Hello,

We build small floor-care appliances on our own lines and cut our own tools. Our customers in flats and small houses want their floors kept clean while they are out. We need a round robot vacuum that also damp-mops with a washable pad, together with its charging dock. We plan 150,000 a year.

It works on hard floors and short carpet, among hair, crumbs and pet dust. It has to pass under furniture with 90 mm of clearance, and its rigid body may be 360 mm across at most. Robot, mop and dock together should stay under 4 kg. Door sills are up to 15 mm high. We want at least 0.25 m/s, 1,000 Pa of suction at the fan, 0.35 litres of dust and 0.1 litres of water.

One charge must last 2.5 hours in a quiet mode, and the robot must find its dock by itself and be full again within 8 hours. The dock takes our existing mains adapter: 19 V, 0.6 A, with a 5.5 x 2.1 mm plug. Children and pets will touch the dock, so nothing on it may be live while the robot is away.

The robot must turn away from furniture after a push of no more than 5 N, and must not drive off a stair. IEC 60335-1 and 60335-2-2 apply.

Owners empty the dust and clear hair without tools. For worn parts and the battery they may need a cross-head screwdriver, nothing else.

For our lines, please let left and right share pieces where that works, and split the product into units that we can build and test at separate stations.

Kind regards,
Product management, floor care

**Design reasoning**

The hard limits are height, run time and the sill. Under 90 mm of furniture I settle on 80 mm, and on 325 mm across the bumper's window. For loads I use a mass of 3.45 kg for robot, mop and dock. Taking all of it as the robot's is on the safe side: 34 N if one wheel ever carries everything.

**What goes where in a disc**

From front to rear I place castor and charging pads, battery, wheels, roller, then the dust bin, with the mop under the bin. The main board lies flat over the battery. The wheels stand 256 mm apart and 13 mm behind the centre, so the robot turns almost on the spot.

The fan could sit in the body. Between the battery and the roller's hood there are 48 mm, and the fan is 54 mm across. Growing to the permitted 360 mm would make room, but the clean air would then cross a second seal each time the bin comes out. I put the fan in the bin, which leaves one air joint and two spring contacts.

The bin has about 101 cm² of floor and 42 mm of height. Less the filter, that is 0.41 l. Water inside the bin would take 0.1 l of this and leave 0.31 l, too little. So the water goes into a flat tank below the belly: 219 cm² by 5 mm is about 0.11 l. Two felt wicks in its floor wet the cloth, with no pump or valve. The price is that the cloth stays wet until the tank is empty.

**Energy**

The quiet mode is budgeted at 0.85 A, but may draw 13 W. Four 18650 cells of 2.6 Ah at 14.4 V last 2.6 x 14.4 / 13 = 2.9 h even then; cells of 2.2 Ah would last 2.4 h, just short of the 2.5 h. Three of the larger cells hold 28 Wh, which is 2.2 h at the same power. The charger gives 0.5 A, so the bulk of the charge takes 5.2 h, and the adapter's 11.4 W covers the 8.4 W that this needs.

**Wheels that follow the floor**

The roller guard's skirt is 7 mm above the floor. On a 15 mm sill it can carry the body 8 mm up, and rigidly mounted wheels would hang in the air. Each wheel therefore sits on an arm that drops 24 degrees, or 21 mm. The arm pivots on the sleeve round its own motor, so the motor turns but doesn't swing, and its leads need only a small loop.

A tension spring pulls about 15 N at 30 mm above the pivot. The axle is 51 mm behind it, so the tyre is pressed down with 15 x 30 / 51 = 9 N. At full drop the spring has 6.7 N left, which gives 6.7 x 27 / 47 = 4 N. I estimate 10 N of weight on each wheel, so on a flat floor the arms should rest on their stops and the roller keep its height. But the arm's own weight adds to the 9 N, so this isn't shown yet. Both loads must be checked on a scale before release, and if the margin is gone, the wheel spring must be weaker.

Three spur stages give 4 x 4 x 3.5 = 56:1. From 4,300 rpm that is 77 rpm, or 0.28 m/s on a 70 mm tyre. The peak torque is 0.6 N m. Even with a friction of 1, the tyre slips at 10 N x 0.035 m = 0.35 N m, so grip gives out before the motor. At that peak the last mesh carries 0.6 / 0.0147 = 41 N on 5 mm of width, about 40 MPa at the tooth's root; acetal yields at about 65 MPa, so it bears this for short peaks.

**Sweeping**

The main roller is 40 mm across with 140 mm of bristles, which bend 1.5 mm on the floor. An 8:1 gearbox turns it at about 1,100 rpm. Its 0.035 N m gives 1.75 N at the bristle tips. The head is fixed, so a rubber lip behind it follows the floor. Two side brushes sweep a radius of 88 mm and bring dust in from the skirting; their gearboxes of 31.4:1 give 150 rpm, and 0.03 N m is 0.34 N at the tips. Current shunts let the controller stop a jammed brush.

**Feeling and seeing**

The front half of the rim floats on two springs of 0.24 N/mm each, compressed by 4.5 mm. Its blades break a light beam after 1.2 mm, at 2 x 0.24 x 5.7 = 2.7 N. The stroke is 4 mm. V-shaped windows in its tabs centre it and let it yield askew. Five infrared obstacle sensors and two dock receivers look through a dark window, and three drop sensors look down at the front and the sides.

The dock sends three infrared beams and switches its contacts on only when it finds the robot's pads. The pads are 19.5 mm wide and 84 mm apart, the contacts 76 mm apart, so the robot may stand 5.7 mm off to either side.

**Making 150,000 a year**

This number pays for injection moulds for nearly every plastic piece. Shells and chassis are flame-retardant PC-ABS with main walls of 3 to 3.5 mm; these cool slowly, which I accept. Most walls have 0.6 degrees of draft, and where mould halves meet along the pull they shut on 3 to 4 degrees. Gear cases are glass-filled nylon, for stiffness between shafts. Gears are acetal, all but the roller's own on hardened 2 mm pins, and the motor pinions are brass, hobbed and pressed on. Contacts are stamped; gaskets, lip, flap, wicks and cloth are die-cut. Motors, fan, battery, sensors and filter are bought.

Both side-brush drives are the same pieces, as are all gears, hubs and tyres. The wheel arms are handed: a left arm turned round would put its axle ahead of the pivot.

**Cables, assembly, service**

Keyed plugs stand along the board's edges. The fan's has four ways, two of them empty, so that it can't be swapped with a side motor's. Leads run over the gearboxes and clear of the tyres, and covers close the wheel wells off from the electrics.

Wheel drives, side drives, roller head, bumper, bin, mop and dock are built and tested apart. Pads, drop sensors and castor go into the chassis first, then the drives and the roller head from above, sensors and board, the bumper from the front, and the side panels. The bin slides in from the rear, and the top closes with six screws from below. Battery, roller, guard, side brushes and mop follow from underneath.

The bin pulls out behind a latch, and its filter lifts out. The mop pulls off first, as it overlaps the guard's rear edge; then the guard snaps off to free the roller. Each side brush has one cross-head screw, the battery door two.

**Check against the brief**

- Height: met, 80 mm of the 90 mm with the wheel arms on their stops. Width: met against 360 mm, with 325 mm over the bumper's window and about 330 mm over the rear corners of the mop's tank; the bristles and the edge of the cloth, which are soft, reach further.
- Mass: to be tested; 3.45 kg is an allowance, so weigh the first set.
- Speed: met, 0.28 m/s at the motor's stated speed, where 0.25 m/s is asked.
- Suction: met by the fan's rating of 1,200 Pa against 1,000 Pa; the flow at the floor is to be tested.
- Dust and water: met, 0.41 l for 0.35 l and 0.11 l for 0.1 l.
- Sill of 15 mm: missed if it is square, because the castor's roller has a radius of only 12.5 mm. Sloped sills are to be tested, with the mop on and off. The front of the belly ramps up for them. For square ones the castor needs a roller well over 30 mm across, which takes room from the board above and the battery behind, and the tyres' grip on the edge is to be tested; I ask the buyer whether any sills are square.
- Run time: to be tested. It is 3.1 h at 0.85 A, and 2.9 h if the draw is 13 W. Full power, at 1.7 A, gives 1.5 h.
- Charging in 8 h: to be tested; I expect about 7 h.
- Adapter: met; the dock's jack takes the 5.5 x 2.1 mm plug, 19 V and 0.6 A.
- Washable pad: met; the cloth peels off its hook tape.
- Hair, crumbs and short carpet: to be tested.
- Homing, and dead contacts on the dock: provided for, to be tested.
- Push of 5 N: met in a slow head-on push, with 2.7 N to the signal and 4.1 N at full stroke. At full speed the bumper runs onto its stops and pushes harder; that and blows from the side are to be tested. The controller must therefore slow the robot to 0.04 m/s once an obstacle sensor sees furniture, and cut the wheel motors within 10 ms of the bumper's signal; this control has yet to be written. It leaves 2.4 mm of stroke, in which the springs take up 2.4 x 3.5 = 8.4 mJ. Through their gears the motors' rotors act like another 5 kg, by my estimate, and 8.5 kg at 0.04 m/s carry 6.8 mJ. This speed is to be tested, and so is whether the sensors see dark and thin legs in time.
- Stairs: missed in reverse, to be tested going forwards. There is no drop sensor at the rear; in reverse only the wheel-drop switches stop it. A drop sensor must be added behind each wheel; its room and the stopping distance have to be worked out.
- Standards: to be tested. The bin's tray holds the fan, so it is moulded in the chassis's flame-retardant PC-ABS and not in the mop tank's plain grade.
- Tools: missed in part. Bin and roller need none, battery and side brushes one cross-head screwdriver. Worn tyres need only that too, but the body must be opened for them. But hair wound under a side brush needs the screwdriver too, and the castor's clip lies inside the body. Both must snap in from below and pull out by hand; the holding force has to be worked out.
- Shared pieces: met in part; arms, their covers, wheel covers and side panels are handed. Separate units: met.

The drop sensors at the rear, the side brushes and castor that snap in, and the larger castor roller for square sills aren't in the model that follows. The first two changes hold up its release and the cutting of moulds, and so does the buyer's answer on the sills.

design.py (build123d, millimetres) builds the pieces and their assembly, and ends with product, the parts list, where each made piece names the folder of its shop programs. Its other words: bodies: what moves as one, the first standing still; joins: how the copies of a body hold; joints: a tree, each at 0 in the pose drawn; stops: copies that meet at the end of a range; couples: gears, screws, belts and cables; followers: pushed along until they touch; rolls: how it runs on the floor; springs: their two ends; cables: drawn only; order: each copy with the way it comes from, and how far; show: about six seconds of the product at work; along: threaded on before the wire is fixed; beside: lies by the product; limbs: a latch, tab or flap that bends as part of its piece; yearly: how many are made in a year; spec: the ratings, loads, sizes and flows of such a product; turn: leaves its place by turning; drives: what moves each axis. Part 1 of 4:

FILE: design.py
"""Round robot vacuum with mop and charging dock. The front is -y, the robot's left is +x."""

import math
from functools import cache

from build123d import *


SIDES = (1, -1)  # left, right
DRAFT, SHUT_OFF = 0.6, 4  # degrees; the second where the halves of a mould meet along its pull
WALL, RIB, ROOT = 3.5, 2, 1.5  # the last is the radius where walls meet
SEAM, GATE_ROOM = 0.3, 0.6  # the second is left beside the vestige of a gate

# Rim: radius and height of the outer skin, which bumper, side panels and bin share
RIM_IN, RIM_TOP = 146.3, 73
CREASE, SHOULDER, WAIST = (153, 72), (158.4, 56), (161, 33)
REAR_SKIRT = ((160.7, 25), (159.6, 18), (157.5, 15.6), (150.4, 14.3))
BUMPER_SKIRT = ((160.8, 28), (160, 23.5), (157.5, 19.8), (149, 17.5))
BUMPER_END, PANEL_START, BIN_SEAM = -7.5, -2.5, 36.5  # y, y, degrees behind +x
WINDOW_Z, WINDOW_END, WINDOW_PROUD, WINDOW_LAND = (31.5, 57.5), -20, 1.5, 1

# Top cover
HEIGHT, COVER_WALL, COVER_R, COVER_FRONT_R, STEP_R = 80, WALL, 146, 141.7, (132.5, 139)
PLATEAU = ((0, -77.5), (32, -76), (47, -71.5), (57, -61), (61, -42), (60.5, -10), (60.5, 10), (64, 27), (77, 50), (108, 82), (135, 112))
CROWN, PLATEAU_SLOPE = (-8, HEIGHT, 1760), 0.3  # y and z of the apex, radius; fall per mm
DOME, STEP_H = (75.6, 74, 0.75), 3.2  # z at the middle and at the edge, degrees of lean
RIB_FIRST, RIB_PITCH, RIB_COUNT, RIB_DEPTH, RIB_W, RIB_R = 4, 2.8, 50, 0.4, 1.3, 175
BUTTON_Y, BUTTON, BUTTON_TOP, BUTTON_SEAT = -119, (31, 23.5, 8), 76, 72.4
BUTTON_SLACK, SWITCH_TRAVEL = 0.4, 0.25
BUTTON_TRAVEL = BUTTON_SLACK + SWITCH_TRAVEL
LAMP_AT, PIPE_D = (8, BUTTON_Y), 3  # the status lamp, and its light pipe
COVER_SCREWS = [(s * 45, y) for y in (-58.5, -7.5, 77.5) for s in SIDES]
COVER_RIBS = (range(-54, 55, 18), range(-84, 121, 17))  # x, y; they bear on the upper shell

# Chassis and upper shell
BELLY, FLOOR, BAND = 11, 14.5, (15.5, 17.5)
RIM_WALL, RIM_LOW = 39, 28  # the rim's top where a sensor looks over it, and beside a post
FRONT_R, REAR_R, FLOOR_END = 144, 150, 100
DECK, DECK_TOP, CUP_TOP = 67, 70, 71.2
WELLS = [(s * x, y) for x, y in ((58.5, -96), (123.7, -37), (124, 61)) for s in SIDES]
WELL_D, WELL_TOP = 7.5, 56.3
PANEL_SCREW, PANEL_LUG, PANEL_PEG = (144.5, 43), (15.6, 19.5), (134, 47)
DOOR, DOOR_Y, DOOR_SCREW_X, DOOR_SEAT, FINGER_D = (104, 57, 6), -60.5, 44, 15.5, 22
PACK, PACK_Z = (70, 37, 37), 14  # four 18650 cells
PAD_AT, PAD, PAD_SEAT, PAD_SCREW, PAD_T = (42, -116), (19.5, 15), 20.2, 11.9, 0.4
DROP_AT = ((0, -143, 0), (134.5, -42, 73), (-134.5, -42, -73))  # x, y, turn
DROP, DROP_STEP, DROP_SEAT = (22, 6), 17.5, 21  # the sensors' faces lie above the ramp
EYE_ANGLES, BEACON_ANGLES, EYE_R, EYE_Z = (0, 38, -38, 66, -66), (12, -12), 135, 41  # obstacle sensors, dock receivers
BOARD, BOARD_Z, BOARD_T = (52, -128, -32), 56, 1.6  # half width, front, rear
BOARD_SCREWS = [(s * 45, y) for y in (-38, -83) for s in SIDES]
CROSS_WALL, FRONT_WALL_TOP = (-8.5, -22, 32), 53.5  # y, x where it steps down under the roller's motor, and its top there

# Bumper guides
BUMP, SWAY, POST_X, POST_Z, POST_D, SPRING_SEAT, SPRING_NEST, TOWER = 4, 1.6, 60, 62, 5, -137.3, 1.2, (11, -125, -115)
TAB_AT, TAB_Z, SHOULDER_SCREW = (74, -117), (57, 59.4), (4, 2.8, 9.5)  # shoulder's diameter and height, flange
TONGUE_X, TONGUE_Z = (152, 155.6), 31
GATE_AT, GATE_H, BLADE_END = (29, -123), 7.4, -124.2

# Castor
CASTOR_Y, CASTOR_WELL, CASTOR_ROOF, TRAIL, CASTOR_D, CASTOR_W = -114, 48, 31, 8, 25, 21
STEM_D, STEM_BOSS, STEM_PLAY, CASTOR_AXLE = 4, 42, 0.6, (3, 30)  # the play lies under the clip

# Gearing: teeth of pinion and wheel, module. Teeth and pins run in a synthetic grease that is safe for plastics
STAGE_1, STAGE_2, STAGE_3 = (12, 48, 0.5), (12, 48, 0.6), (12, 42, 0.7)
SIDE_STAGE, IDLER_TEETH, IDLER_HUB, ROLLER_TEETH = (10, 56, 0.5), 36, 7.8, 24
SHIFT, BACKLASH, PIN_D, SHAFT_D, MOTOR_SCREWS = 0.3, 0.07, 2, 2, 17
CASE_WALL, CASE_FLOOR, LID_T, TIP_ROOM, END_PLAY = 1.7, 2, 1.8, 0.7, 0.15
PLANE_1, PLANE_2, PLANE_3 = (2.5, 5.5), (5.9, 9.9), (10.4, 15.4)  # from the motor's face
FIRST_BOSS = (3.9, 4)  # diameter and top; it reaches into the first gear, so that the pin has a long seat
DRIVE_CAN, FLAT_CAN = (27.7, 38, 10), (32, 19.5, 6.4)  # motors: diameter, length, pilot

# Wheels
TYRE_D, TYRE_W, TRACK, AXLE_Y, HUB_D, TREAD_BLOCKS = 70, 18, 256, 13, 57, 18
PIVOT, ARM_X, ARM_DEPTH, ARM_DROP = (-38, 33), 97.1, 16.1, 24
SLEEVE_D, SLEEVE_L, SADDLE, STUB = 31.4, 21, (77.3, 80.3), (7, 2.3)  # the arm's inner and outer journal
HORN, HORN_W, HORN_T, FINGER = 30, 7, 3, (19, 139)
AXLE_D, AXLE_FLATS, BUSH, HUB_SEAT, HUB_WEB = 8, 6, (11, 7), 24.4, (31, 34)
HUB_RIM, HUB_COLLAR = 1.4, 20.8  # how far the rim stands inboard of the tyre, and where the labyrinth ends
ROOF, ROOF_Y, ROOF_X = (53.5, 56.5), (-56.4, -19.8), 117.5  # wheel cover
ARM_BAY, TYRE_BAY, BAY_WALL = (96.7, 115.35, 33), (112, -26.5, 50), 2  # inboard, outboard, rear; inboard, front, rear
COVER_FEET, FOOT_T = ((73, -56), (73, -16.6), (104, 41)), 3
LIFT_SWITCH, SPRING_POST = (108.5, -46.2), (104, 27.6, 60)

# Side brushes
BRUSH_AT, BRUSH_R, BRUSH_POSE, BRUSH_HUB, BRUSH_ARM, DISH_R = (105, -79), 88, 19, 14, 27, 29.5
SIDE_TURN, SIDE_FACE, SIDE_DEPTH, SIDE_SHAFT, SIDE_FLATS = 176, 34, 9.9, 7, 5.2
SIDE_FEET, BRUSH_Z, DISH_TOP = ((8, 19.8), (8, -19.8)), (7.6, 15.2), 15.7

# Main roller
ROLLER_AT, ROLLER_R, CORE_D, CORE_X, BRISTLE_X, ROW_TURNS, TWIST = (31, 18.5), 20, 11, (-76, 79.4), (-65, 75), range(0, 360, 90), 95  # the bristles bend 1.5 on the floor
GUARD_X, GUARD_Y, MOUTH_X, MOUTH_Y = (-79.8, 93), (7, 55.4), (-70, 80), (11, 51)
SKIRT_Z, SKIRT_T = 7, 2.2  # the mouth's rim, under the belly
HOOD_R, HOOD_FILLET, THROAT, THROAT_Z, BULKHEAD = 21.4, 1, 55, (23, 39), (51.9, 55.4, 96.5)
HOOD_FEET, FOOT_SEAT, PORCH_TOP, LATCH_Y = [(x, 1) for x in (-36, 20, 78)], 22, 26, (16.5, 46)
DRIVE_X, DRIVE_MOTOR, DRIVE_DEPTH, DRIVE_LUG, IDLER_TURN = -80.6, (2, 47), 10.5, (45.5, 30), 130
SQUARE, BLOCK, GUSSETS = 5, (82.3, 90.7, 12, 8.2), range(-60, 71, 26)

# Bin
BIN_X, BIN_FRONT, WING, BIN_R, BIN_Z, BIN_FLOOR, BIN_RIM, BIN_PULL = 90, 57.1, (100, 74), 146, 15.3, 17.6, 59.8, 110
LID_Z, LID_HINGE, PLATE_T, RUNNER_X, BIN_FILLET = (65, 66.7), (59.9, 63.8), 1.6, 70, 1.1
FAN_Y, FAN_D, FAN_Z, FAN_SCREW_R, FAN_SEAT, FAN_INLET = 116, 54, (26, BIN_RIM - 2.3), 20, 24, 26
FILTER, FILTER_Y, FILTER_SEAL, INLET = (148, 18, 8), 75, (1.5, 1), (53, 24, 38)  # seal: as made, as squeezed
CATCH_X, CATCH_W, CATCH_T, CATCH_Y, CATCH_Z, CATCH_BARB, CATCH_BEND = 21.5, 6, 1.5, 141.2, 53, 0.95, 6  # the lid's two snap hooks
FLAP, FLAP_TOP, FLAP_ROOT, FLAP_SWING = (112, 22, 0.5), 44, 5, 60  # shuts the inlet when the fan stops; its root is glued
GRILLE_Z, SLOT, SLOT_PITCH, SLOT_ROWS, SLOT_COLUMNS, OPEN_X = 38.5, (14, 2.2), (7.6, 4.4), 5, 9, 57  # pitch: degrees, mm
GRILLE_SCREW, GRILLE_LUG = (102, 94), (30, 32.5)
LATCH_W, LATCH_Z, LATCH_TRAVEL, HOOK, LATCH_SPRING = 46, 59, 2.5, (15, 134.5, 137.7, 69), (151.3, 44, 56)
SHELF_Z = (LATCH_SPRING[1] - 2, LATCH_SPRING[1] - 0.07)  # the shelf under the latch's spring, at its front edge
TENON_X, TENON_TIP, TENON_PLAY = (17.6, 22.6), 140.5, (0.3, 0.1)  # the wall's two tenons in the tray; their play beside, and above and below
CONTACT_X, CONTACT_W, CONTACT_T, CONTACT_Z, LEAF_Y, BLADE_Y = 96.6, 6, 0.3, 36, 62, 82

# Mop
CLOTH, BINDING = ((96, 49, 1), (100.5, 63.5, 17), (138, 75, 9), (140, 103, 37), (106, 134.5, 87), (54, 168, 147)), 3
TANK = ((97, 54, 4.5), (100, 63, 8), (137, 75, 10), (137, 102, 36), (103, 133, 90), (52, 162, 140))
CLOTH_T, TANK_Z, TANK_WALL, TANK_FLOOR, TANK_CATCH = 2, (3, 10.8), 1.3, 4.2, 22
TANK_HOOK, TANK_PEG, FILLER, WICKS = (114, 73), (50, 92), (0, 148), ((45, 100), (-45, 100))
TAPE, TAPES = (30, 16), ((95, 100), (-95, 100), (0, 70), (0, 135))

# Dock, about the middle of its contacts; it is as large as the robot's pads ask
DOCK_AT, DOCK_TURN = (-320, -128), -6
DOCK_TOWER = ((6, 81, 44, 94, 22), (30, 78, 45.3, 93, 21.5), (55, 71, 48.8, 91, 19), (78, 61, 54, 88, 16))  # z, half width, front, rear, corner
RAMP_X, RAMP_FRONT, RAMP_TOP, DOCK_WALL, DOCK_CONTACT_X, ARCH = 60, -37, 8, 2.8, 38, (56, 27, 38)
DOCK_WELLS, DOCK_WELL_TOP, DOCK_POSTS, DOCK_BOARD_Z = ((47, 71), (-47, 71)), 67.3, ((17, 79), (-17, 79)), 43
SOLE_T, SOLE_SCREWS, DOCK_RESTS, DOCK_HOLE = 1.2, ((47, 23), (32, 82)), (22, 59), (-44, 56)
DOCK_STRIP, DOCK_SCREW_Y, JACK = (5, 0.4, 2, 14.2), 23, (69, 9, 11)  # width, thickness, tail, crest; y, width, height

PILOT, SMALL_PILOT = 2.3, 1.7  # for thread-forming screws of 2.9 and 2.2
CLEAR, SMALL_CLEAR = 3.2, 2.5
RUN, LEAD_IN = 0.15, 0.4  # play on the diameter of a moulded plain bearing; chamfer at a fit's mouth


# Sketches


def polar(r, degrees, x=0, y=0):
    return x + r * math.cos(math.radians(degrees)), y + r * math.sin(math.radians(degrees))


def heading(a, b):
    return math.degrees(math.atan2(b[1] - a[1], b[0] - a[0]))


def disc(d, x=0, y=0):
    return Face(Wire.make_circle(d / 2, Plane(origin=(x, y, 0))))


def chain(points):
    """Edges through (x, y) corners; (x, y, r) rounds a corner, and [x, y] is the middle of an arc."""
    run = []
    for k, p in enumerate(points):
        if len(p) == 3 and p[2]:
            here = Vector(*p[:2])
            a, b = ((Vector(*points[(k + way) % len(points)][:2]) - here).normalized() for way in (-1, 1))
            half = math.radians(a.get_angle(b)) / 2
            cut, middle = p[2] / math.tan(half), (a + b).normalized() * (p[2] / math.sin(half) - p[2])
            run += [(here + a * cut, False), (here + middle, True), (here + b * cut, False)]
        else:
            run.append((Vector(*p[:2]), isinstance(p, list)))
    edges = []
    for k, (p, is_middle) in enumerate(run):
        q, arc = run[(k + 1) % len(run)]
        if arc:
            edges.append(Edge.make_three_point_arc(p, q, run[(k + 2) % len(run)][0]))
        elif not is_middle and (q - p).length > 1e-6:
            edges.append(Edge.make_line(p, q))
    return edges


def outline(*points):
    return Face(Wire(chain(points)))


def symmetric(*half):
    """An outline from its +x half."""
    return outline(*half, *(type(p)((-p[0], *p[1:])) for p in half[::-1] if p[0]))


def rect(x0, x1, y0, y1, r=0):
    return outline((x0, y0, r), (x1, y0, r), (x1, y1, r), (x0, y1, r))


def centred(w, h, x=0, y=0, r=0):
    return rect(x - w / 2, x + w / 2, y - h / 2, y + h / 2, r)


def belt(*circles):
    """The outline drawn taut round (x, y, r) circles, which are listed anticlockwise."""
    normals = [heading(a, b) - math.degrees(math.acos((a[2] - b[2]) / math.dist(a[:2], b[:2]))) for a, b in zip(circles, circles[1:] + circles[:1])]
    points = []
    for (x, y, r), start, end in zip(circles, normals[-1:] + normals, normals):
        points += [polar(r, start, x, y), list(polar(r, start + (end - start) % 360 / 2, x, y)), polar(r, end, x, y)]
    return outline(*points)


def slot(length, width, x=0, y=0, turn=0):
    return belt(*((*polar(s * (length - width) / 2, turn, x, y), width / 2) for s in SIDES))


def flatted(d, across):
    return disc(d) & centred(2 * d, across)


def both(face):
    return [face, face.mirror(Plane.YZ)]


def pair(x, y):
    return [(s * x, y) for s in SIDES]


def discs(d, places):
    return [disc(d, *p[:2]) for p in places]


def merged(*faces):
    upright = [f if f.normal_at().Z > 0 else -f for face in faces for f in face.faces()]
    return upright[0].fuse(*upright[1:])


def faces_of(sketch):
    return [face for item in (sketch if isinstance(sketch, list) else [sketch]) for face in item.faces()]


def corners(face, outward):
    found = []
    for corner in face.vertices():
        ways = [(edge % end) * (1 - 2 * end) for edge in face.edges() for end in (0, 1) if (edge @ end - Vector(corner)).length < 1e-4]
        within = sum(ways, Vector())
        if within.length > 0.01 and face.is_inside(Vector(corner) + within.normalized() * 0.02) == outward:
            found.append(corner)
    return found


def blunted(sketch, outward, inward):
    """The sketch with a radius at its outward corners, and another at its inward ones."""
    faces = faces_of(sketch)
    for r, is_outward in ((inward, False), (outward, True)):
        faces = [face.fillet_2d(r, corners(face, is_outward)) if r else face for face in faces]
    return faces


def grid(xs, ys, t):
    """Crossing ribs."""
    return merged(*(rect(xs[0] - t / 2, xs[-1] + t / 2, y - t / 2, y + t / 2) for y in ys), *(rect(x - t / 2, x + t / 2, ys[0], ys[-1]) for x in xs))


def teeth(count, module, shift):
    """Involute teeth of 20 degrees, the first on +x."""
    pitch, pressure = count * module / 2, math.radians(20)
    base, root, tip = pitch * math.cos(pressure), pitch - (1.25 - shift) * module, pitch + (1 + shift) * module - 0.05
    involute = lambda a: math.tan(a) - a
    thick = (module * (math.pi / 2 + 2 * shift * math.tan(pressure)) - BACKLASH) / (2 * pitch) + involute(pressure)
    half = lambda r: math.degrees(thick - involute(math.acos(min(base / r, 1))))
    low, points = max(base, root), []
    flank = [(root, tuple)] * (low > root) + [(low, tuple), ((low + tip) / 2, list), (tip, tuple)]
    for k in range(count):
        points += [kind(polar(r, 360 * k / count + way * half(r))) for way in (-1, 1) for r, kind in flank[::-way]]
    return outline(*points)


# Features: each acts on the part that is being built


def prisms(sketch, z0, z1, draft=DRAFT, on=Plane.XY):
    """The sketch, true at z0, drawn to z1 and narrowing by the draft."""
    out = []
    for face in faces_of(sketch):
        way = Vector(0, 0, z1 - z0)
        solid = Solid.extrude(face.translate((0, 0, z0)), way)
        if draft:
            walls = [f for f in solid.faces() if abs(f.normal_at().Z) < 0.5]
            solid = solid.draft(walls, Plane(origin=(0, 0, z0), z_dir=way), draft)
        out.append(solid.moved(on.location))
    return out


def pad(sketch, z0, z1, draft=DRAFT, on=Plane.XY):
    add(prisms(sketch, z0, z1, draft, on))


def pocket(sketch, z0, z1, draft=DRAFT, on=Plane.XY):
    add(prisms(sketch, z0, z1, draft, on), mode=Mode.SUBTRACT)


def keep(sketch, z0, z1, draft=0, on=Plane.XY):
    add(prisms(sketch, z0, z1, draft, on), mode=Mode.INTERSECT)


def level_edges(solid, z):
    return [edge for edge in solid.edges() if all(abs((edge @ t).Z - z) < 1e-4 for t in (0, 0.4, 1))]


def square_edges(part, least, inside=True):
    """The part's square inside corners, or its outside ones, from the least length on."""
    found = []
    for edge in part.edges().filter_by(lambda e: e.length >= least):
        normals = [face.normal_at(edge @ 0.5) for face in part.faces() if edge in face.edges()]
        if len(normals) == 2 and abs(normals[0].dot(normals[1])) < 0.5 and part.is_inside(edge @ 0.5 + (normals[0] - normals[1]) * 0.05) == inside:
            found.append(edge)
    return found


def hollows(sketch, z0, z1, r, draft=DRAFT):
    """Rooms with their inside corners rounded; the floor is the narrow end."""
    floor, taper = (z1, abs(z1 - z0) * math.tan(math.radians(draft))) if draft > 0 else (z0, 0)
    return [room.fillet(r, level_edges(room, floor)) for room in prisms(blunted(sketch, r + taper + 0.1, 0.6), z0, z1, draft)]


def hollow(sketch, z0, z1, r, draft=DRAFT):
    add(hollows(sketch, z0, z1, r, draft), mode=Mode.SUBTRACT)


def rooted(sketch, z0, z1, r, draft=DRAFT, mode=Mode.ADD):
    """Walls and bosses that run out in a radius into the face that their wide end stands on."""
    root, top = (z0, z1) if draft > 0 else (z1, z0)
    way, out = math.copysign(1, top - root), []
    foot = root - way * 0.1
    plate = prisms(centred(400, 400), foot, foot - way, 0)[0]
    for solid in prisms(sketch, *((foot, top) if draft > 0 else (top, foot)), draft):
        whole = solid.fuse(plate)
        whole = whole.fillet(r, [edge for edge in level_edges(whole, foot) if edge.length < 399])
        out.append(whole.cut(plate, plate.translate((0, 0, way * 0.05))))
    add(out, mode=mode)


def holes(d, places, z0, z1, on=Plane.XY):
    pocket(discs(d, places), z0, z1, 0, on)


def pilots(d, places, mouth, floor, on=Plane.XY):
    """Tapered holes for thread-forming screws."""
    pocket(discs(d + 0.04, places), mouth, floor, DRAFT, on)


def lead_in(d, places, mouth, way, size=LEAD_IN):
    """Chamfers at the mouths of bores that run from there along z by way."""
    pocket(discs(d + 2 * size, places), mouth, mouth + way * (size + 0.1), 45)


def ring(profile, start=0, sweep=360):
    """A (radius, z) profile turned about z."""
    return Solid.revolve(outline(*profile).moved(Plane.XZ.location), sweep, Axis.Z).rotate(Axis.Z, start)


def turned(profile, places=((0, 0),), mode=Mode.ADD, start=0, sweep=360):
    solid = ring(profile, start, sweep)
    add([solid.translate((x, y, 0)) for x, y in places], mode=mode)


def lofted(sections, ruled=True):
    """A solid through (z, sketch) sections."""
    return Solid.make_loft([face.outer_wire().translate((0, 0, z)) for z, face in sections], ruled)


def wells(places, z0, top):
    """Screw wells that open downward."""
    rooted(discs(WELL_D + 5.2, places), z0, top, ROOT)
    pocket(discs(WELL_D + 0.05, places), z0 - 5, top - 2.3)
    holes(CLEAR, places, top - 3, top + 1)


def bend(points, t, r):
    """The section of a strip of thickness t that lies left of a line of (x, y) corners, with inner bend radius r."""
    run = [Vector(*p) for p in points]
    ways = [(b - a).normalized() for a, b in zip(run, run[1:])]
    near, far = [], []
    for p, a, b in zip(run, ways[:1] + ways, ways + ways[-1:]):
        turn, across = a.cross(b).Z, Vector(0, 0, 1).cross(a + b) * (t / (1 + a.dot(b)))
        radii = (0, 0) if abs(turn) < 1e-9 else (r + t, r) if turn > 0 else (r, r + t)
        near.append((p.X, p.Y, radii[0]))
        far.append((p.X + across.X, p.Y + across.Y, radii[1]))
    return outline(*near, *far[::-1])


ALONG_X = Plane.YZ  # sketch in y and z, heights in x
ALONG_Y = Plane.XZ  # sketch in x and z, heights in -y


# Skin


def skin(skirt, depth=0):
    """The rim's profile from its top lip to its bottom lip, at a depth under the surface."""
    belly, knee, heel, lip = skirt
    return [
        (RIM_IN, RIM_TOP - depth), (CREASE[0] - 0.75 * depth, CREASE[1] - depth), [SHOULDER[0] - 1.03 * depth, SHOULDER[1]], (WAIST[0] - depth, WAIST[1]),
        [belly[0] - depth, belly[1]], (knee[0] - 0.95 * depth, knee[1] + 0.55 * depth), (heel[0] - 0.5 * depth, heel[1] + depth), (lip[0], lip[1] + depth),
    ]


def rim_wall(skirt, start, sweep):
    turned(skin(skirt) + skin(skirt, WALL)[::-1], start=start, sweep=sweep)


def rim_ribs(levels, inner, start, sweep):
    """Level ribs behind the rim"""
    outer = WAIST[0] - WALL + 0.8
    add([ring([(inner, z - 1), (outer, z - 1.45), (outer, z + 1.45), (inner, z + 1)], start, sweep) for z in levels])


def rim_room(skirt, depth):
    """All that lies inside the rim, to a depth under its surface."""
    return ring([(0, RIM_TOP - depth), *skin(skirt, depth), (0, skirt[-1][1] + depth)], start=-90 if skirt is REAR_SKIRT else 90)


def cover_plan(inset=0):
    return merged(disc(2 * (COVER_FRONT_R - inset)), disc(2 * (COVER_R - inset)) & rect(-200, 200, PANEL_START + inset, 200))


def crown(y, top, radius):
    """A ball with its apex at y."""
    return Solid.make_sphere(radius, Plane(origin=(0, y, top - radius), x_dir=(0, 0, -1), z_dir=(1, 0, 0)))


def plateau_height(x, y):
    return HEIGHT - (x * x + (y - CROWN[0]) ** 2) / (2 * CROWN[2])


@cache
def plateau_edge():
    return Edge.make_spline([(x, y, 0) for x, y in PLATEAU], tangents=[(1, 0, 0), (1, 1.1, 0)])


def plateau_section(z):
    """The level outline of the slope that falls away from the plateau's edge."""
    half = []
    for k in range(25):
        here, way = plateau_edge() @ (k / 24), plateau_edge() % (k / 24)
        out = (max(plateau_height(here.X, here.Y), RIM_TOP) - z) / PLATEAU_SLOPE
        half.append((here.X + way.Y * out, here.Y - way.X * out))
    line = [(-x, y, 0) for x, y in half[:0:-1]] + [(x, y, 0) for x, y in half]
    back = Wire.make_polygon([line[-1], (line[-1][0], 175, 0), (line[0][0], 175, 0), line[0]], close=False)
    return z, Face(Wire([Edge.make_spline(line, parameters=list(range(len(line)))), *back.edges()]))


@cache
def cover_body():
    """Margin, dome and plateau as one solid."""
    (top, foot), (apex, edge, lean) = STEP_R, DOME
    with BuildPart() as body:
        pad(disc(2 * COVER_R + 6), DECK, RIM_TOP, 0)
        dome = ring([(0, apex), [top / 2, apex - (apex - edge) / 4], (top, edge), (foot, edge - STEP_H), (0, edge - STEP_H)], start=90)
        add(dome.rotate(Axis((0, 0, apex), (-1, 0, 0)), lean))
        add(lofted([plateau_section(RIM_TOP - 0.5), plateau_section(HEIGHT + 0.1)]) & crown(*CROWN))
    return body.part


def cover_grooves():
    """Fine ribs on the plateau, from straight at the middle to nearly round at the rear edge."""
    apex, top, radius = CROWN
    edge = [plateau_edge() @ (k / 200) for k in range(201)]
    grooves = []
    for k in range(RIB_COUNT):
        y0 = RIB_FIRST + k * RIB_PITCH
        curve = y0 / (RIB_R * COVER_R)
        along = lambda x: y0 - (1 - math.sqrt(1 - (curve * x) ** 2)) / curve
        end = min(next(p.X for p in edge if p.Y > along(p.X)) - max(9 - y0 / 4, 1.5), next(x for x in range(COVER_R + 1) if math.hypot(x, along(x)) > COVER_R - 2))
        centre = Vector(0, apex, top - radius)
        on_crown = lambda x, y: Vector(x, y - apex, math.sqrt(radius**2 - x * x - (y - apex) ** 2))
        a, b, c = (on_crown(x, along(x)) for x in (-end, 0, end))
        axis = (b - a).cross(c - b).normalized()
        spoke = lambda p: p - axis * p.dot(axis)
        up, across = a.normalized(), axis.cross(a).cross(a).normalized()
        notch = Face(Wire.make_polygon([centre + a - up * RIB_DEPTH, centre + a + up * RIB_DEPTH + across * RIB_W, centre + a + up * RIB_DEPTH - across * RIB_W]))
        grooves.append(Solid.revolve(notch, spoke(a).get_angle(spoke(c)), Axis(centre, axis)))
    return grooves


def button_plan(more=0):
    return centred(BUTTON[0] + 2 * more, BUTTON[1] + 2 * more, 0, BUTTON_Y, BUTTON[2] + more)


def tyre_window(more=0):
    return centred(TYRE_W + 3 + 2 * more, 34 + 2 * more, TRACK / 2, AXLE_Y, 2 + more)


def make_top_cover():
    with BuildPart() as room:
        add(cover_body().translate((0, 0, -COVER_WALL)))
        keep(cover_plan(1.8), DECK - 3, HEIGHT)
        pocket(discs(5, COVER_SCREWS), CUP_TOP, HEIGHT, -1)
        pocket(grid(*COVER_RIBS, 2.4), DECK_TOP - 0.5, HEIGHT, -DRAFT)
        pocket(button_plan(3), BUTTON_SEAT, HEIGHT, -1)
        pocket(both(tyre_window(1.8) - tyre_window()), DECK_TOP - 0.5, HEIGHT, -DRAFT)  # closes the wheel wells
        pad(both(centred(TYRE_W + 2, 26, TRACK / 2, AXLE_Y, 2)), DECK - 3, TYRE_D + 1.5, 1)  # room for the tyres
    with BuildPart() as cover:
        add(cover_body())
        keep(cover_plan(), DECK_TOP, HEIGHT + 1, 1)
        add(room.part, mode=Mode.SUBTRACT)
        pocket(button_plan(0.3), BUTTON_SEAT, HEIGHT, -DRAFT)
        pocket(button_plan(1.7), BUTTON_SEAT, DECK, -1)
        pilots(SMALL_PILOT, COVER_SCREWS, CUP_TOP, CUP_TOP + 5.1)
        add(cover_grooves(), mode=Mode.SUBTRACT)
    return cover.part


SWITCH_TOP = BOARD_Z + BOARD_T + 5


def make_button():
    """Opal plastic, which the status lamp lights through a pipe."""
    with BuildPart() as button:
        pad(button_plan(1.4), BUTTON_SEAT - 1.2, BUTTON_SEAT, 0)
        pad(button_plan(), BUTTON_SEAT, BUTTON_TOP, 1)
        fillet(button.faces().sort_by(Axis.Z)[-1].edges(), 0.6)
        pocket(button_plan(-1.5), BUTTON_SEAT - 1.2, BUTTON_TOP - 1.7, 1)
        pad(disc(3.6, 0, BUTTON_Y), BUTTON_TOP - 1, SWITCH_TOP + BUTTON_SLACK)
        pad(disc(PIPE_D, *LAMP_AT), BUTTON_TOP - 1, BOARD_Z + BOARD_T + 2)
    return button.part


CUP_SEAT = CUP_TOP - 2


def make_upper_shell():
    with BuildPart() as shell:
        pad(cover_plan(0.3), DECK, DECK_TOP, 0)
        pad(discs(9, COVER_SCREWS), DECK_TOP - 1, CUP_TOP, 2)
        holes(5.4, COVER_SCREWS, DECK, CUP_SEAT)
        holes(SMALL_CLEAR, COVER_SCREWS, DECK, CUP_TOP)
        pad(discs(7.2, WELLS), DECK, WELL_TOP)
        pilots(PILOT, WELLS, WELL_TOP, DECK)
        pad(discs(3, pair(*PANEL_PEG)), DECK, DECK - 3, 0)  # pegs for the side panels
        pad(disc(9.4, 0, BUTTON_Y) - disc(6.6, 0, BUTTON_Y), DECK_TOP, DECK_TOP + 0.9, 0)  # seat of the button's spring
        pad(discs(3.4, pair(LIFT_SWITCH[0] - 2.5, LIFT_SWITCH[1])), DECK, ROOF[1] + SWITCH[2] + 0.1)  # keep the lift switches down
        holes(4, [(0, BUTTON_Y), LAMP_AT], DECK, DECK_TOP)
        pocket(both(tyre_window()), DECK, DECK_TOP, 0)
        pocket(rect(-HOOK[0] - 1, HOOK[0] + 1, HOOK[1] - 1, HOOK[2]), DECK, DECK_TOP, 0)  # catch of the bin's latch
    return shell.part


PANEL_SEAT = PANEL_LUG[1] - 2
PANEL_TURN = BIN_SEAM / 2  # a side panel is built about its own middle, which is the way its mould opens


def in_panel(point):
    return polar(math.hypot(*point), heading((0, 0), point) - PANEL_TURN)


def make_left_panel():
    (sx, sy), (px, py) = in_panel(PANEL_SCREW), in_panel(PANEL_PEG)
    start = math.degrees(math.asin(PANEL_START / WAIST[0]))
    with BuildPart() as panel:
        rim_wall(REAR_SKIRT, start - PANEL_TURN, BIN_SEAM - start - 0.06)
        rim_ribs((TONGUE_Z - 2.9, TONGUE_Z + 2.9, 42, 50), REAR_R + 0.4, start - PANEL_TURN, BIN_SEAM - start - 0.06)
        pad(rect(sy - 3.9, sy + 3.9, PANEL_LUG[0], PANEL_LUG[1] - 0.07), sx - 3.7, sx + 5.4, -DRAFT, ALONG_X)
        pad(rect(py - 6, py + 6, DECK - 2.7, DECK - 0.1), 153.6, px - 4, on=ALONG_X)
        holes(5, [(sx, sy)], BELLY, PANEL_SEAT)
        holes(SMALL_CLEAR, [(sx, sy)], BELLY, PANEL_LUG[1] + 1)
        holes(3.2, [(px, py)], DECK - 3, DECK)
    return panel.part


def make_right_panel():
    with BuildPart() as panel:
        add(make_left_panel().mirror(Plane.XZ))
    return panel.part


def window_opening(more=0):
    low, high = WINDOW_Z[0] + 2.5 - more, WINDOW_Z[1] - 2.5 + more
    band = ring([(150, low + 2.2), (166, low - 1.2), (166, high + 2.2), (150, high - 2)], start=180, sweep=180)
    return band & prisms(rect(-170, 170, -170, WINDOW_END - 11 + more), 0, HEIGHT, 0)[0]


def tab_windows():
    """Each is a V that centres the bumper on its screw, and widens ahead, so that the bumper can give way to the rear, to a side, or askew."""
    (x, y), r = TAB_AT, SHOULDER_SCREW[0] / 2 + 0.1
    corners = ((0, -0.08), (-SWAY, -2), (-SWAY, -BUMP - 0.3), (SWAY, -BUMP - 0.3), (SWAY, -2))
    return both(belt(*((x + u, y + v, r) for u, v in corners)))


def lip_notches():
    """They clear the drop sensors."""
    return [symmetric((10, -153.4, 2), (17, -145)), *both(outline((132, -60), (140.2, -58), (146, -35), polar(15, 90 - SHUT_OFF, 146, -35), (132, -20)))]


def make_bumper():
    with BuildPart() as inner:
        posts = pair(POST_X, POST_Z)
        pad(discs(POST_D, posts), -SPRING_SEAT + 8, -SPRING_SEAT - 4, on=ALONG_Y)  # pilots of the springs
        pad([f for x, z in posts for f in (centred(8, 1.4, x, z), centred(1.4, 8, x, z))], -SPRING_SEAT, -SPRING_SEAT + 8, -DRAFT, ALONG_Y)
        pad(both(centred(1.6, 8, POST_X - 4.6, POST_Z - 1)), BUMP - TOWER[1] + 0.1, 148, -DRAFT, ALONG_Y)  # stops
        pad(both(centred(1.4, 4.4, GATE_AT[0], BOARD_Z + BOARD_T + 5)), -BLADE_END, 156, -DRAFT, ALONG_Y)  # blades for the light gates
        pad(both(rect(TAB_AT[0] - 5.75, TAB_AT[0] + 5.75, TAB_Z[0] + 0.05, TAB_Z[1] - 0.15)), -TAB_AT[1] - 4.4, 145, -DRAFT, ALONG_Y)  # tabs
        pocket(tab_windows(), TAB_Z[0] - 1, TAB_Z[1] + 1, 0)
        add(rim_room(BUMPER_SKIRT, 1), mode=Mode.INTERSECT)
    with BuildPart() as bumper:
        rim_wall(BUMPER_SKIRT, 180, 180)
        rim_ribs((TONGUE_Z, TONGUE_Z - 5.3), TONGUE_X[0], 180, 180)
        pocket(rect(-170, 170, BUMPER_END, 10), 0, HEIGHT, 0)
        add(window_opening(), mode=Mode.SUBTRACT)
        pocket(lip_notches(), BAND[1] - 1, 24, 0)
        tongue = outline(*((x, TONGUE_Z + s * half) for s in SIDES for x, half in zip(TONGUE_X[::s], (1, 1.3)[::s])))
        pad(both(tongue), 0.5 - BUMPER_END, -PANEL_START - 3.5, on=ALONG_Y)  # runs between two ribs of the side panel
        add(inner.part)
    return bumper.part


def window_side(inset=0):
    middle = sum(WINDOW_Z) / 2
    return belt((-200, middle, 18 - inset), (WINDOW_END - 13, middle, 13.2 - inset))


BUMPER_GATE = (0, WINDOW_Z[0] + 0.4)  # x, z


def gate_relief():
    """In the back of the pane, for the bumper's gate"""
    return prisms(disc(3.8, *BUMPER_GATE), WAIST[0] + GATE_ROOM, WAIST[0] - 1, -SHUT_OFF, ALONG_Y)[0]


def make_bumper_window():
    low, high = WINDOW_Z
    with BuildPart() as plug:
        add(window_opening(-0.25))
        add(rim_room(BUMPER_SKIRT, 1.9), mode=Mode.SUBTRACT)
    with BuildPart() as field:  # lies a little under its border
        face, border, sunk = WAIST[0] + WINDOW_PROUD, 2.4, 0.3
        turned([(face + 1, low + border - 1), (face - sunk - 0.1, low + border + 1), [face - sunk - 0.55, (low + high) / 2], (face - sunk - 2.05, high - border - 1.4), (face + 1, high - border + 1)], start=180, sweep=180)
        keep(window_side(border), -170, 170, on=ALONG_X)
    with BuildPart() as window:
        land = (SHOULDER[0] + WINDOW_LAND - 0.4, high - 0.1), (155, high + 0.3)  # the upper edge ends square on the bumper
        turned([(155, low - 1), (WAIST[0] + WINDOW_PROUD - 0.1, low + 0.5), [WAIST[0] + WINDOW_PROUD - 0.55, (low + high) / 2], (SHOULDER[0] + WINDOW_PROUD, high - 1), *land], start=180, sweep=180)
        keep(window_side(), -170, 170, on=ALONG_X)
        add([rim_room(BUMPER_SKIRT, 0).cut(plug.part), field.part, gate_relief()], mode=Mode.SUBTRACT)
    return window.part


# Gearboxes. Each is built about its motor's face, with the shaft along +z


def centres(stage):
    return (stage[0] + stage[1]) * stage[2] / 2


def room_for(count, module, shift=-SHIFT):
    return (count / 2 + 1 + shift) * module + TIP_ROOM


def between(a, ra, b, rb, side):
    """The point at ra from a and rb from b, on the left (1) or right (-1) of their line."""
    d = math.dist(a, b)
    return polar(ra, heading(a, b) + side * math.degrees(math.acos((ra * ra + d * d - rb * rb) / (2 * ra * d))), *a)


def phases(last, meshes):
    """The turn of each gear that puts its teeth in mesh, from the output back; a mesh is (wheel's place, teeth, pinion's place, teeth)."""
    turns = [last]
    for a, za, b, zb in meshes:
        way = heading(a, b)
        turns.append(way + 180 + 180 / zb - (turns[-1] - way) * za / zb)
    return turns


MOTOR, MOTOR_ROOM, EAR_D = (0, 0), 14.3, 5.2

AXLE = (AXLE_Y - PIVOT[0], TYRE_D / 2 - PIVOT[1])
ARM_FIRST = polar(centres(STAGE_1), 14)
ARM_SECOND = between(ARM_FIRST, centres(STAGE_2), AXLE, centres(STAGE_3), -1)
ARM_ROOMS = ((*MOTOR, MOTOR_ROOM), (*ARM_FIRST, room_for(*STAGE_1[1:])), (*ARM_SECOND, room_for(*STAGE_2[1:])), (*AXLE, room_for(*STAGE_3[1:])))
ARM_EARS = [polar(12.4, 220), *(between(ARM_SECOND, 18, AXLE, 18.4, s) for s in SIDES)]
ARM_TURNS = phases(0, [(AXLE, STAGE_3[1], ARM_SECOND, STAGE_3[0]), (ARM_SECOND, STAGE_2[1], ARM_FIRST, STAGE_2[0]), (ARM_FIRST, STAGE_1[1], MOTOR, STAGE_1[0])])

SIDE_FIRST, SIDE_OUT = (-centres(SIDE_STAGE), 0), (-2 * centres(SIDE_STAGE), 0)
SIDE_ROOMS = ((*MOTOR, 11.4), (*SIDE_FIRST, room_for(*SIDE_STAGE[1:])), (*SIDE_OUT, room_for(*SIDE_STAGE[1:])))
SIDE_LUGS = [(SIDE_OUT[0] + u, v) for u, v in SIDE_FEET]
SIDE_EARS = [between(MOTOR, 14.2, SIDE_FIRST, 17.8, s) for s in SIDES]

IDLER_STAGE, ROLLER_STAGE = (STAGE_2[0], IDLER_TEETH, STAGE_2[2]), (IDLER_TEETH, ROLLER_TEETH, STAGE_2[2])
DRIVE_OUT = (DRIVE_MOTOR[0] - ROLLER_AT[0], ROLLER_AT[1] - DRIVE_MOTOR[1])  # this gearbox's x is the robot's -y
DRIVE_IDLER = polar(centres(ROLLER_STAGE), 180 - IDLER_TURN, *DRIVE_OUT)
DRIVE_FIRST = between(MOTOR, centres(STAGE_1), DRIVE_IDLER, centres(IDLER_STAGE), -1)
DRIVE_ROOMS = ((*MOTOR, MOTOR_ROOM), (*DRIVE_FIRST, room_for(*STAGE_1[1:])), (*DRIVE_IDLER, room_for(*IDLER_STAGE[1:])), (*DRIVE_OUT, room_for(*ROLLER_STAGE[1:], SHIFT)))
DRIVE_EARS = [polar(12.4, 0), between(DRIVE_IDLER, 14.5, DRIVE_OUT, 11.3, -1)]
DRIVE_TURNS = phases(0, [(DRIVE_OUT, ROLLER_TEETH, DRIVE_IDLER, IDLER_TEETH), (DRIVE_IDLER, IDLER_TEETH, DRIVE_FIRST, STAGE_2[0]), (DRIVE_FIRST, STAGE_1[1], MOTOR, STAGE_1[0])])
DRIVE_LUG_AT = (DRIVE_MOTOR[0] - DRIVE_LUG[0], DRIVE_LUG[1] - DRIVE_MOTOR[1], 5.8)
DRIVE_BOSS = (DRIVE_X - DRIVE_LUG_AT[2], DRIVE_LUG[0])  # on the hood

# The gears run on needle rollers, which are up to 0.2 short and never long
PIN_SEAT, PIN_BORE, PIN_FOOT, PIN_ROOM, SHORT_PIN, LONG_PIN = PIN_D - 0.02, PIN_D + 0.12, 1, 0.3, 11.8, 17.8


def motor_holes(first):
    return [polar(MOTOR_SCREWS / 2, heading(MOTOR, first) + s * 90) for s in SIDES]


def case_plan(rooms, ears):
    return blunted(merged(*(disc(2 * (r + CASE_WALL), x, y) for x, y, r in rooms), *discs(EAR_D + 0.8, ears)), 0, CASE_WALL / 2)[0]


def case_room(rooms, ears):
    return merged(*(disc(2 * r, x, y) for x, y, r in rooms)).cut(*discs(EAR_D, ears))


def case_inside(rooms, ears, depth, pins, can, clear):
    """Hollows a gear case, and gives it the motor's holes and a boss for each (place, diameter, top) pin."""
    hollow(case_room(rooms, ears), depth, CASE_FLOOR, CASE_WALL / 2)
    for place, d, top in pins:
        rooted(disc(d, *place), top, CASE_FLOOR, CASE_WALL / 2, -DRAFT)
    holes(PIN_SEAT, [p[0] for p in pins], PIN_FOOT, depth)
    for place, _, top in pins:
        lead_in(PIN_SEAT, [place], top, -1, 0.3)
    holes(can[2] + 0.1, [MOTOR], 0, CASE_FLOOR)
    lead_in(can[2] + 0.1, [MOTOR], 0, 1)
    holes(clear, motor_holes(rooms[1][:2]), 0, CASE_FLOOR)
    pilots(SMALL_PILOT, ears, depth, max(depth - 9, 1.2))
    pocket(discs(2.4, ears), 0, max(depth - 10.2, 0.1))


def pin_caps(places, face, pin, mouth=None):
    """Blind bearings in a gear cover, which keep the pins in."""
    end = PIN_FOOT + pin + PIN_ROOM
    pad(discs(PIN_D + 3, places), face + LID_T, end + 1, 2)
    holes(PIN_BORE, places, 0, end)
    lead_in(PIN_BORE, places, mouth or face, 1)


def output_bore(pin, start, end):
    """The pin's bearing and the hub screw's pilot, with a shoulder between them that keeps the pin in."""
    shoulder = PIN_FOOT + pin + PIN_ROOM
    holes(PIN_BORE, [MOTOR], 0, shoulder)
    lead_in(PIN_BORE, [MOTOR], start, 1)
    holes(1.4, [MOTOR], shoulder, shoulder + 0.9)
    pilots(PILOT, [MOTOR], end, shoulder + 0.9)


def flatted_end(d, across, start, end):
    """The end of an output shaft, with its lead-in."""
    pad(flatted(d, across), start, end - LEAD_IN)
    slim = 2 * math.tan(math.radians(DRAFT)) * (end - LEAD_IN - start)
    pad(flatted(d - slim - 0.02, across - slim - 0.02), end - LEAD_IN, end, 45)


def wheel_with_web(count, module, z0, z1, hub, shift=-SHIFT):
    pad(teeth(count, module, shift), z0, z1, 0)
    rim = (count - 2.5 + 2 * shift) * module - 3.2
    for face, web in ((z0, (z0 + z1) / 2 - 0.9), (z1, (z0 + z1) / 2 + 0.9)):
        pocket(disc(rim) - disc(hub), face, web, 0)


def compound(first, second, big, small, foot):
    with BuildPart() as gear:
        wheel_with_web(*first[1:], *big, max((second[0] + 3) * second[2], FIRST_BOSS[0] + 3.5))
        pad(teeth(second[0], second[2], SHIFT), big[1], small, 0)
        holes(PIN_BORE, [MOTOR], big[0], small)
        if foot > big[0]:
            holes(FIRST_BOSS[0] + 0.6, [MOTOR], big[0], foot)
        lead_in(PIN_BORE, [MOTOR], foot, 1)
    return gear.part


def make_first_gear():
    return compound(STAGE_1, STAGE_2, PLANE_1, DRIVE_DEPTH - END_PLAY, FIRST_BOSS[1] + END_PLAY)


def make_second_gear():
    return compound(STAGE_2, STAGE_3, PLANE_2, ARM_DEPTH - END_PLAY, PLANE_2[0])

def make_side_gear():
    return compound(SIDE_STAGE, SIDE_STAGE, PLANE_1, SIDE_DEPTH - END_PLAY, FIRST_BOSS[1] + END_PLAY)


PINION_Z, PINION_BORE, KNURL_D = (2.2, 5.7), SHAFT_D, SHAFT_D + 0.012  # a motor's shaft is lightly knurled under its pinion


def pinion(stage):
    with BuildPart() as gear:
        pad(teeth(stage[0], stage[2], SHIFT), *PINION_Z, 0)
        holes(PINION_BORE, [MOTOR], *PINION_Z)
    return gear.part


def make_pinion():
    return pinion(STAGE_1)


def make_side_pinion():
    return pinion(SIDE_STAGE)


# Wheel arms


def make_left_arm():
    with BuildPart() as arm:
        pad(case_plan(ARM_ROOMS, ARM_EARS), ARM_DEPTH, 0)
        pad([slot(HORN + HORN_W, HORN_W, 0, HORN / 2, 90), belt((0, 0, 3), (*polar(*FINGER), 1.2))], ARM_DEPTH, ARM_DEPTH - HORN_T, 0)
        holes(2, [(0, HORN)], 0, ARM_DEPTH)  # eye for the spring's hook
        pad(disc(SLEEVE_D), 0, -SLEEVE_L)
        hollow(disc(DRIVE_CAN[0] + 0.15), 0, -SLEEVE_L, CASE_WALL / 2, -DRAFT)
        pins = [(ARM_FIRST, *FIRST_BOSS), (ARM_SECOND, 4.6, PLANE_2[0] - END_PLAY), (AXLE, 5.6, PLANE_3[0] - END_PLAY)]
        case_inside(ARM_ROOMS, ARM_EARS, ARM_DEPTH, pins, DRIVE_CAN, CLEAR)
    return arm.part


def make_left_arm_cover():
    outer, pilot = ARM_DEPTH + LID_T, MOTOR_ROOM - 0.08
    with BuildPart() as cover:
        pad(case_plan(ARM_ROOMS, ARM_EARS), ARM_DEPTH, outer, 0)
        pad(disc(4.6, *ARM_FIRST), DRIVE_DEPTH, ARM_DEPTH, -DRAFT)
        pad(disc(BUSH[0] + 4, *AXLE), outer, HUB_SEAT - 0.3, 1)
        turned([(pilot - 1.6, ARM_DEPTH), (pilot - 1.5, ARM_DEPTH - 1.8), (pilot - 0.5, ARM_DEPTH - 1.8), (pilot, ARM_DEPTH - 1.2), (pilot, ARM_DEPTH)], start=80, sweep=115)  # spigot
        turned([(0, outer), (STUB[0] / 2, outer), (STUB[0] / 2, outer + STUB[1] - 0.3), (STUB[0] / 2 - 0.3, outer + STUB[1]), (0, outer + STUB[1])])
        holes(STUB[0] - 3.6, [MOTOR], ARM_DEPTH, outer + STUB[1] - 1.6)
        holes(BUSH[0] - 0.04, [AXLE], ARM_DEPTH, ARM_DEPTH + BUSH[1])
        lead_in(BUSH[0] - 0.04, [AXLE], ARM_DEPTH, 1)
        holes(AXLE_D + 1, [AXLE], ARM_DEPTH, HUB_SEAT)
        pin_caps([ARM_SECOND], ARM_DEPTH, LONG_PIN)
        pin_caps([ARM_FIRST], ARM_DEPTH, LONG_PIN, DRIVE_DEPTH)
        holes(SMALL_CLEAR, ARM_EARS, ARM_DEPTH, HUB_SEAT)
    return cover.part


def make_right_arm():
    with BuildPart() as arm:
        add(make_left_arm().mirror(Plane.XY))
    return arm.part


def make_right_arm_cover():
    with BuildPart() as cover:
        add(make_left_arm_cover().mirror(Plane.XY))
    return cover.part


def make_wheel_gear():
    with BuildPart() as gear:
        wheel_with_web(*STAGE_3[1:], *PLANE_3, AXLE_D + 1)
        pad(disc(AXLE_D + 1), PLANE_3[1], ARM_DEPTH - END_PLAY, 0)
        pad(disc(AXLE_D - 0.06), ARM_DEPTH - END_PLAY, HUB_SEAT, 0.55)
        flatted_end(AXLE_D - 0.3, AXLE_FLATS - 0.05, HUB_SEAT, HUB_WEB[0])
        output_bore(LONG_PIN, PLANE_3[0], HUB_WEB[0])
    return gear.part


TYRE_Z = TRACK / 2 - ARM_X  # the tyre's middle, from the motor's face


@cache
def make_wheel_hub():
    inner, outer, r = TYRE_Z - TYRE_W / 2 - HUB_RIM, TYRE_Z + TYRE_W / 2, HUB_D / 2
    web, seat = HUB_WEB
    with BuildPart() as hub:
        turned([
            (0, HUB_SEAT), (6.2, HUB_SEAT), (6.3, web, 0.7), (8, web, 0.7), (8.15, HUB_COLLAR), (9.3, HUB_COLLAR), (9.45, web, 0.7), (r - 3.2, web, 1.5), (r - 3, inner), (r - 0.2, inner),
            (r, TYRE_Z), (r - 0.15, outer), (r - 3.05, outer), (r - 3.2, seat, 1.5), (7.1, seat, 0.8), (7, outer - 2), (5.5, outer - 2), (5.4, seat, 0.8), (0, seat),
        ])
        rooted([centred(r - 8.4, 1.4, (r + 5) / 2).rotate(Axis.Z, a) for a in range(0, 360, 60)], seat, outer - 2.5, 0.6)
        pad(discs(2.4, [polar(r - 0.3, a) for a in range(15, 360, 30)]), TYRE_Z - 1.5, TYRE_Z + 1.5, 0)  # keys for the tyre
        pocket(flatted(AXLE_D - 0.15, AXLE_FLATS + 0.07), HUB_SEAT, web)
        pocket(flatted(AXLE_D - 0.15 + 2 * LEAD_IN, AXLE_FLATS + 0.07 + 2 * LEAD_IN), HUB_SEAT, HUB_SEAT + LEAD_IN + 0.1, 45)
        holes(CLEAR, [MOTOR], web, seat)
    return hub.part


def make_tyre():
    step, top, foot = 360 / TREAD_BLOCKS, TYRE_D / 2, TYRE_D / 2 - 2
    corners = ((foot, -0.34, tuple), (top, -0.3, tuple), (top, 0, list), (top, 0.3, tuple), (foot, 0.34, tuple), (foot, 0.5, list))
    tread = outline(*(kind(polar(r, (k + f) * step - 90)) for k in range(TREAD_BLOCKS) for r, f, kind in corners))
    with BuildPart() as tyre:
        pad(tread, TYRE_Z, TYRE_Z + TYRE_W / 2, 1)
        pad(tread.rotate(Axis.Z, step / 2), TYRE_Z, TYRE_Z - TYRE_W / 2, 1)
        holes(HUB_D - 2, [MOTOR], 0, 2 * TYRE_Z)
        add(make_wheel_hub(), mode=Mode.SUBTRACT)
    return tyre.part


HORN_X = ARM_X + ARM_DEPTH - HORN_T / 2
SWITCH, PLUNGER_X, PLUNGER_TIP = (12.8, 5.8, 6.5), HORN_X - LIFT_SWITCH[0], 50.7
BAY_X = ARM_BAY[0] - 1.6  # the back of the well's inboard wall
ARM_TOP = TYRE_D / 2 + ARM_ROOMS[3][2] + CASE_WALL


def arm_seats(s, end):
    """The bearings of sleeve and stub, and the sleeve's way through the well's wall."""
    sleeve = SLEEVE_D + 0.35 - 2 * math.tan(math.radians(DRAFT)) * (ARM_X - SADDLE[1])
    seats = ((sleeve, SADDLE[0] - 2, SADDLE[1] + 0.5), (SLEEVE_D + 1, BAY_X - 1, ARM_X + 0.3), (STUB[0] + RUN, ARM_BAY[1] - 1, end))
    return [prisms(disc(d, *PIVOT), s * x0, s * x1, 0, ALONG_X)[0] for d, x0, x1 in seats]


def tyre_shaft(more=0):
    """The well above the arm, in plan; it gives way to the spring."""
    _, front, rear = TYRE_BAY
    inner, r = ARM_BAY[1] + 0.2 - more, 0 if more else 1
    return outline((inner + 2.2, front - more, r), (150, front - more), (150, rear + more), (inner, rear + more, r), (inner, -9), (inner + 2.2, -18))


def wheel_cover_rooms():
    """The rooms of arm and tyre, which the chassis's rim and the upper shell close."""
    (inner, outer, end), (side, front, rear), z = ARM_BAY, TYRE_BAY, PIVOT[1]
    low = outline((inner, ROOF_Y[0] + 1.9), (outer, ROOF_Y[0] + 1.9), (outer, front), (150, front), (150, rear), (side, rear), (side, end), (inner, end))
    return hollows(low, z, ROOF[0], 0.7, 0.55) + prisms(tyre_shaft(), z, DECK, 0.55)


def cover_span(end=TRACK / 2 + TYRE_W / 2 + 0.8):
    """The wheel cover's walls end on a slope, where the halves of its mould meet."""
    return prisms(rect(SADDLE[0] - 2, end, -100, 100), PIVOT[1], DECK, SHUT_OFF - 1)[0]


def cover_seats():
    return [seat & cover_span(ROOF_X + 0.5) for seat in arm_seats(1, ROOF_X + 1)]


def lug_room():
    """In the wheel cover's rear wall, for the side panel's lug."""
    return prisms(rect(PANEL_PEG[0] - 7, 150, TYRE_BAY[2] - 2, TYRE_BAY[2] + 4), DECK - 3.1, DECK + 1, -SHUT_OFF)[0]


def make_left_wheel_cover():
    """It holds the arm's journals down and houses the wheel. The wheel's load goes from the arm's back through the stop and the wall above it into the upper shell."""
    (y, z), (front, neck), (_, outer, end), (side, ahead, rear) = PIVOT, ROOF_Y, ARM_BAY, TYRE_BAY
    drop, wall, rim = math.radians(ARM_DROP), BAY_WALL, TRACK / 2 + TYRE_W / 2 + 1
    horn_slot = y - HORN_W / 2 - 0.6, y + (ROOF[1] - z) * math.tan(drop) + HORN_W / 2 / math.cos(drop) + 0.02
    plan = outline(
        (SADDLE[0], front, 1.5), (ROOF_X, front, 1.5), (ROOF_X, ahead - wall, 1), (rim - 1.2, ahead - wall), (rim, ahead), (rim, rear), (rim - 1.2, rear + wall),
        (side - wall, rear + wall), (side - wall, end + wall, 1), (BAY_X, end + wall), (BAY_X, neck, 1), (SADDLE[0], neck, 1.5),
    )
    with BuildPart() as cover:
        pad(plan, z, ROOF[1])
        pad(tyre_shaft(wall) & plan, z, DECK)
        fillet(square_edges(cover.part, 8), wall / 2)
        add(cover_span(), mode=Mode.INTERSECT)
        pad([*(slot(16, 7.6, fx + 4.2, fy) for fx, fy in COVER_FEET[:2]), rect(COVER_FEET[2][0] - 4.5, side - 1, end + 1, COVER_FEET[2][1] + 4.5)], z, z + FOOT_T, 0)
        hollow(rect(SADDLE[1], BAY_X, front + 2, neck - 2), z, ROOF[0], 0.7)
        add([*wheel_cover_rooms(), *cover_seats(), lug_room()], mode=Mode.SUBTRACT)
        pad(rect(outer - 10, outer + 0.3, AXLE_Y - 4, AXLE_Y + 4), ROOF[0], ARM_TOP + 0.02, 0)  # stop
        rooted(disc(4.6, *SPRING_POST[:2]), SPRING_POST[2], ROOF[1], wall / 2, -DRAFT)
        pilots(SMALL_PILOT, [SPRING_POST], SPRING_POST[2], ROOF[0])
        pad(centred(SWITCH[0] + 3, SWITCH[1] + 3, *LIFT_SWITCH), ROOF[1], ROOF[1] + 3, 0)
        pocket(centred(SWITCH[0] + 0.2, SWITCH[1] + 0.2, *LIFT_SWITCH), ROOF[1], ROOF[1] + 3, 0)
        pocket(centred(SWITCH[0] + 0.8, SWITCH[1] + 0.8, *LIFT_SWITCH), ROOF[1] + 3, ROOF[1] + 2.6, 45)
        pocket([rect(HORN_X - 1.9, HORN_X + 1.9, *horn_slot), disc(3, HORN_X, LIFT_SWITCH[1])], ROOF[0], ROOF[1] + 3, 0)
        holes(CLEAR, COVER_FEET, z, z + FOOT_T)
    return cover.part


def make_right_wheel_cover():
    with BuildPart() as cover:
        add(make_left_wheel_cover().mirror(Plane.YZ))
    return cover.part


# Side brushes

SIDE_LUG_T, BRUSH_SEAT, BRUSH_WEB = 3, 11.6, 10


def make_side_case():
    with BuildPart() as case:
        pad(case_plan(SIDE_ROOMS, SIDE_EARS), SIDE_DEPTH, 0)
        pad([slot(14, 6.4, x, y - math.copysign(3.8, y), 90) for x, y in SIDE_LUGS], SIDE_DEPTH, SIDE_DEPTH - SIDE_LUG_T, 0)
        holes(SMALL_CLEAR, SIDE_LUGS, 0, SIDE_DEPTH)
        case_inside(SIDE_ROOMS, SIDE_EARS, SIDE_DEPTH, [(SIDE_FIRST, *FIRST_BOSS), (SIDE_OUT, 3.9, PLANE_2[0] - END_PLAY)], FLAT_CAN, 2.3)
    return case.part


def make_side_cover():
    end = SIDE_FACE - DISH_TOP - 0.1
    with BuildPart() as cover:
        pad(merged(case_plan(SIDE_ROOMS, SIDE_EARS), *(slot(14, 6.4, x, y - math.copysign(3.8, y), 90) for x, y in SIDE_LUGS)), SIDE_DEPTH, SIDE_DEPTH + LID_T, 0)
        pad(disc(SIDE_SHAFT + 3.8, *SIDE_OUT), SIDE_DEPTH + LID_T, end)
        pocket(disc(SIDE_SHAFT + 0.32, *SIDE_OUT), SIDE_DEPTH, end)
        lead_in(SIDE_SHAFT + 0.32, [SIDE_OUT], SIDE_DEPTH, 1)
        pin_caps([SIDE_FIRST], SIDE_DEPTH, SHORT_PIN)
        holes(SMALL_CLEAR, SIDE_LUGS + SIDE_EARS, SIDE_DEPTH, end)
    return cover.part


def make_brush_gear():
    neck, end = SIDE_FACE - BRUSH_Z[1], SIDE_FACE - BRUSH_SEAT
    with BuildPart() as gear:
        wheel_with_web(*SIDE_STAGE[1:], PLANE_2[0], SIDE_DEPTH - 0.5, SIDE_SHAFT + 2)
        pad(disc(SIDE_SHAFT + 2), SIDE_DEPTH - 0.5, SIDE_DEPTH - END_PLAY, 0)
        pad(disc(SIDE_SHAFT + 0.18), SIDE_DEPTH - END_PLAY, neck)
        flatted_end(SIDE_SHAFT - 0.15, SIDE_FLATS, neck, end)
        output_bore(SHORT_PIN, PLANE_2[0], end)
    return gear.part


ARM_KNEE, TUFT_Z, TUFT_TILT, TUFT_D, TUFT_ROOT = 13, 12.1, 10, 3.2, 17  # an arm's axis passes the knee's radius at TUFT_Z, and slopes to the floor
ARM_ANGLES = (0, 120, 240)


def tuft_height(r):
    return TUFT_Z - (r - ARM_KNEE) * math.tan(math.radians(TUFT_TILT))


def along_arm(turn):
    """A sketch across an arm's axis; heights count from the hub's middle."""
    return Plane(Rot(0, 0, turn) * Pos(ARM_KNEE, 0, TUFT_Z) * Rot(0, TUFT_TILT, 0) * Pos(-ARM_KNEE, 0, 0) * ALONG_X.location)


def tuft_root(turn=0, end=BRUSH_ARM + 2):
    return prisms(disc(TUFT_D), TUFT_ROOT, end, 0, along_arm(turn))[0]
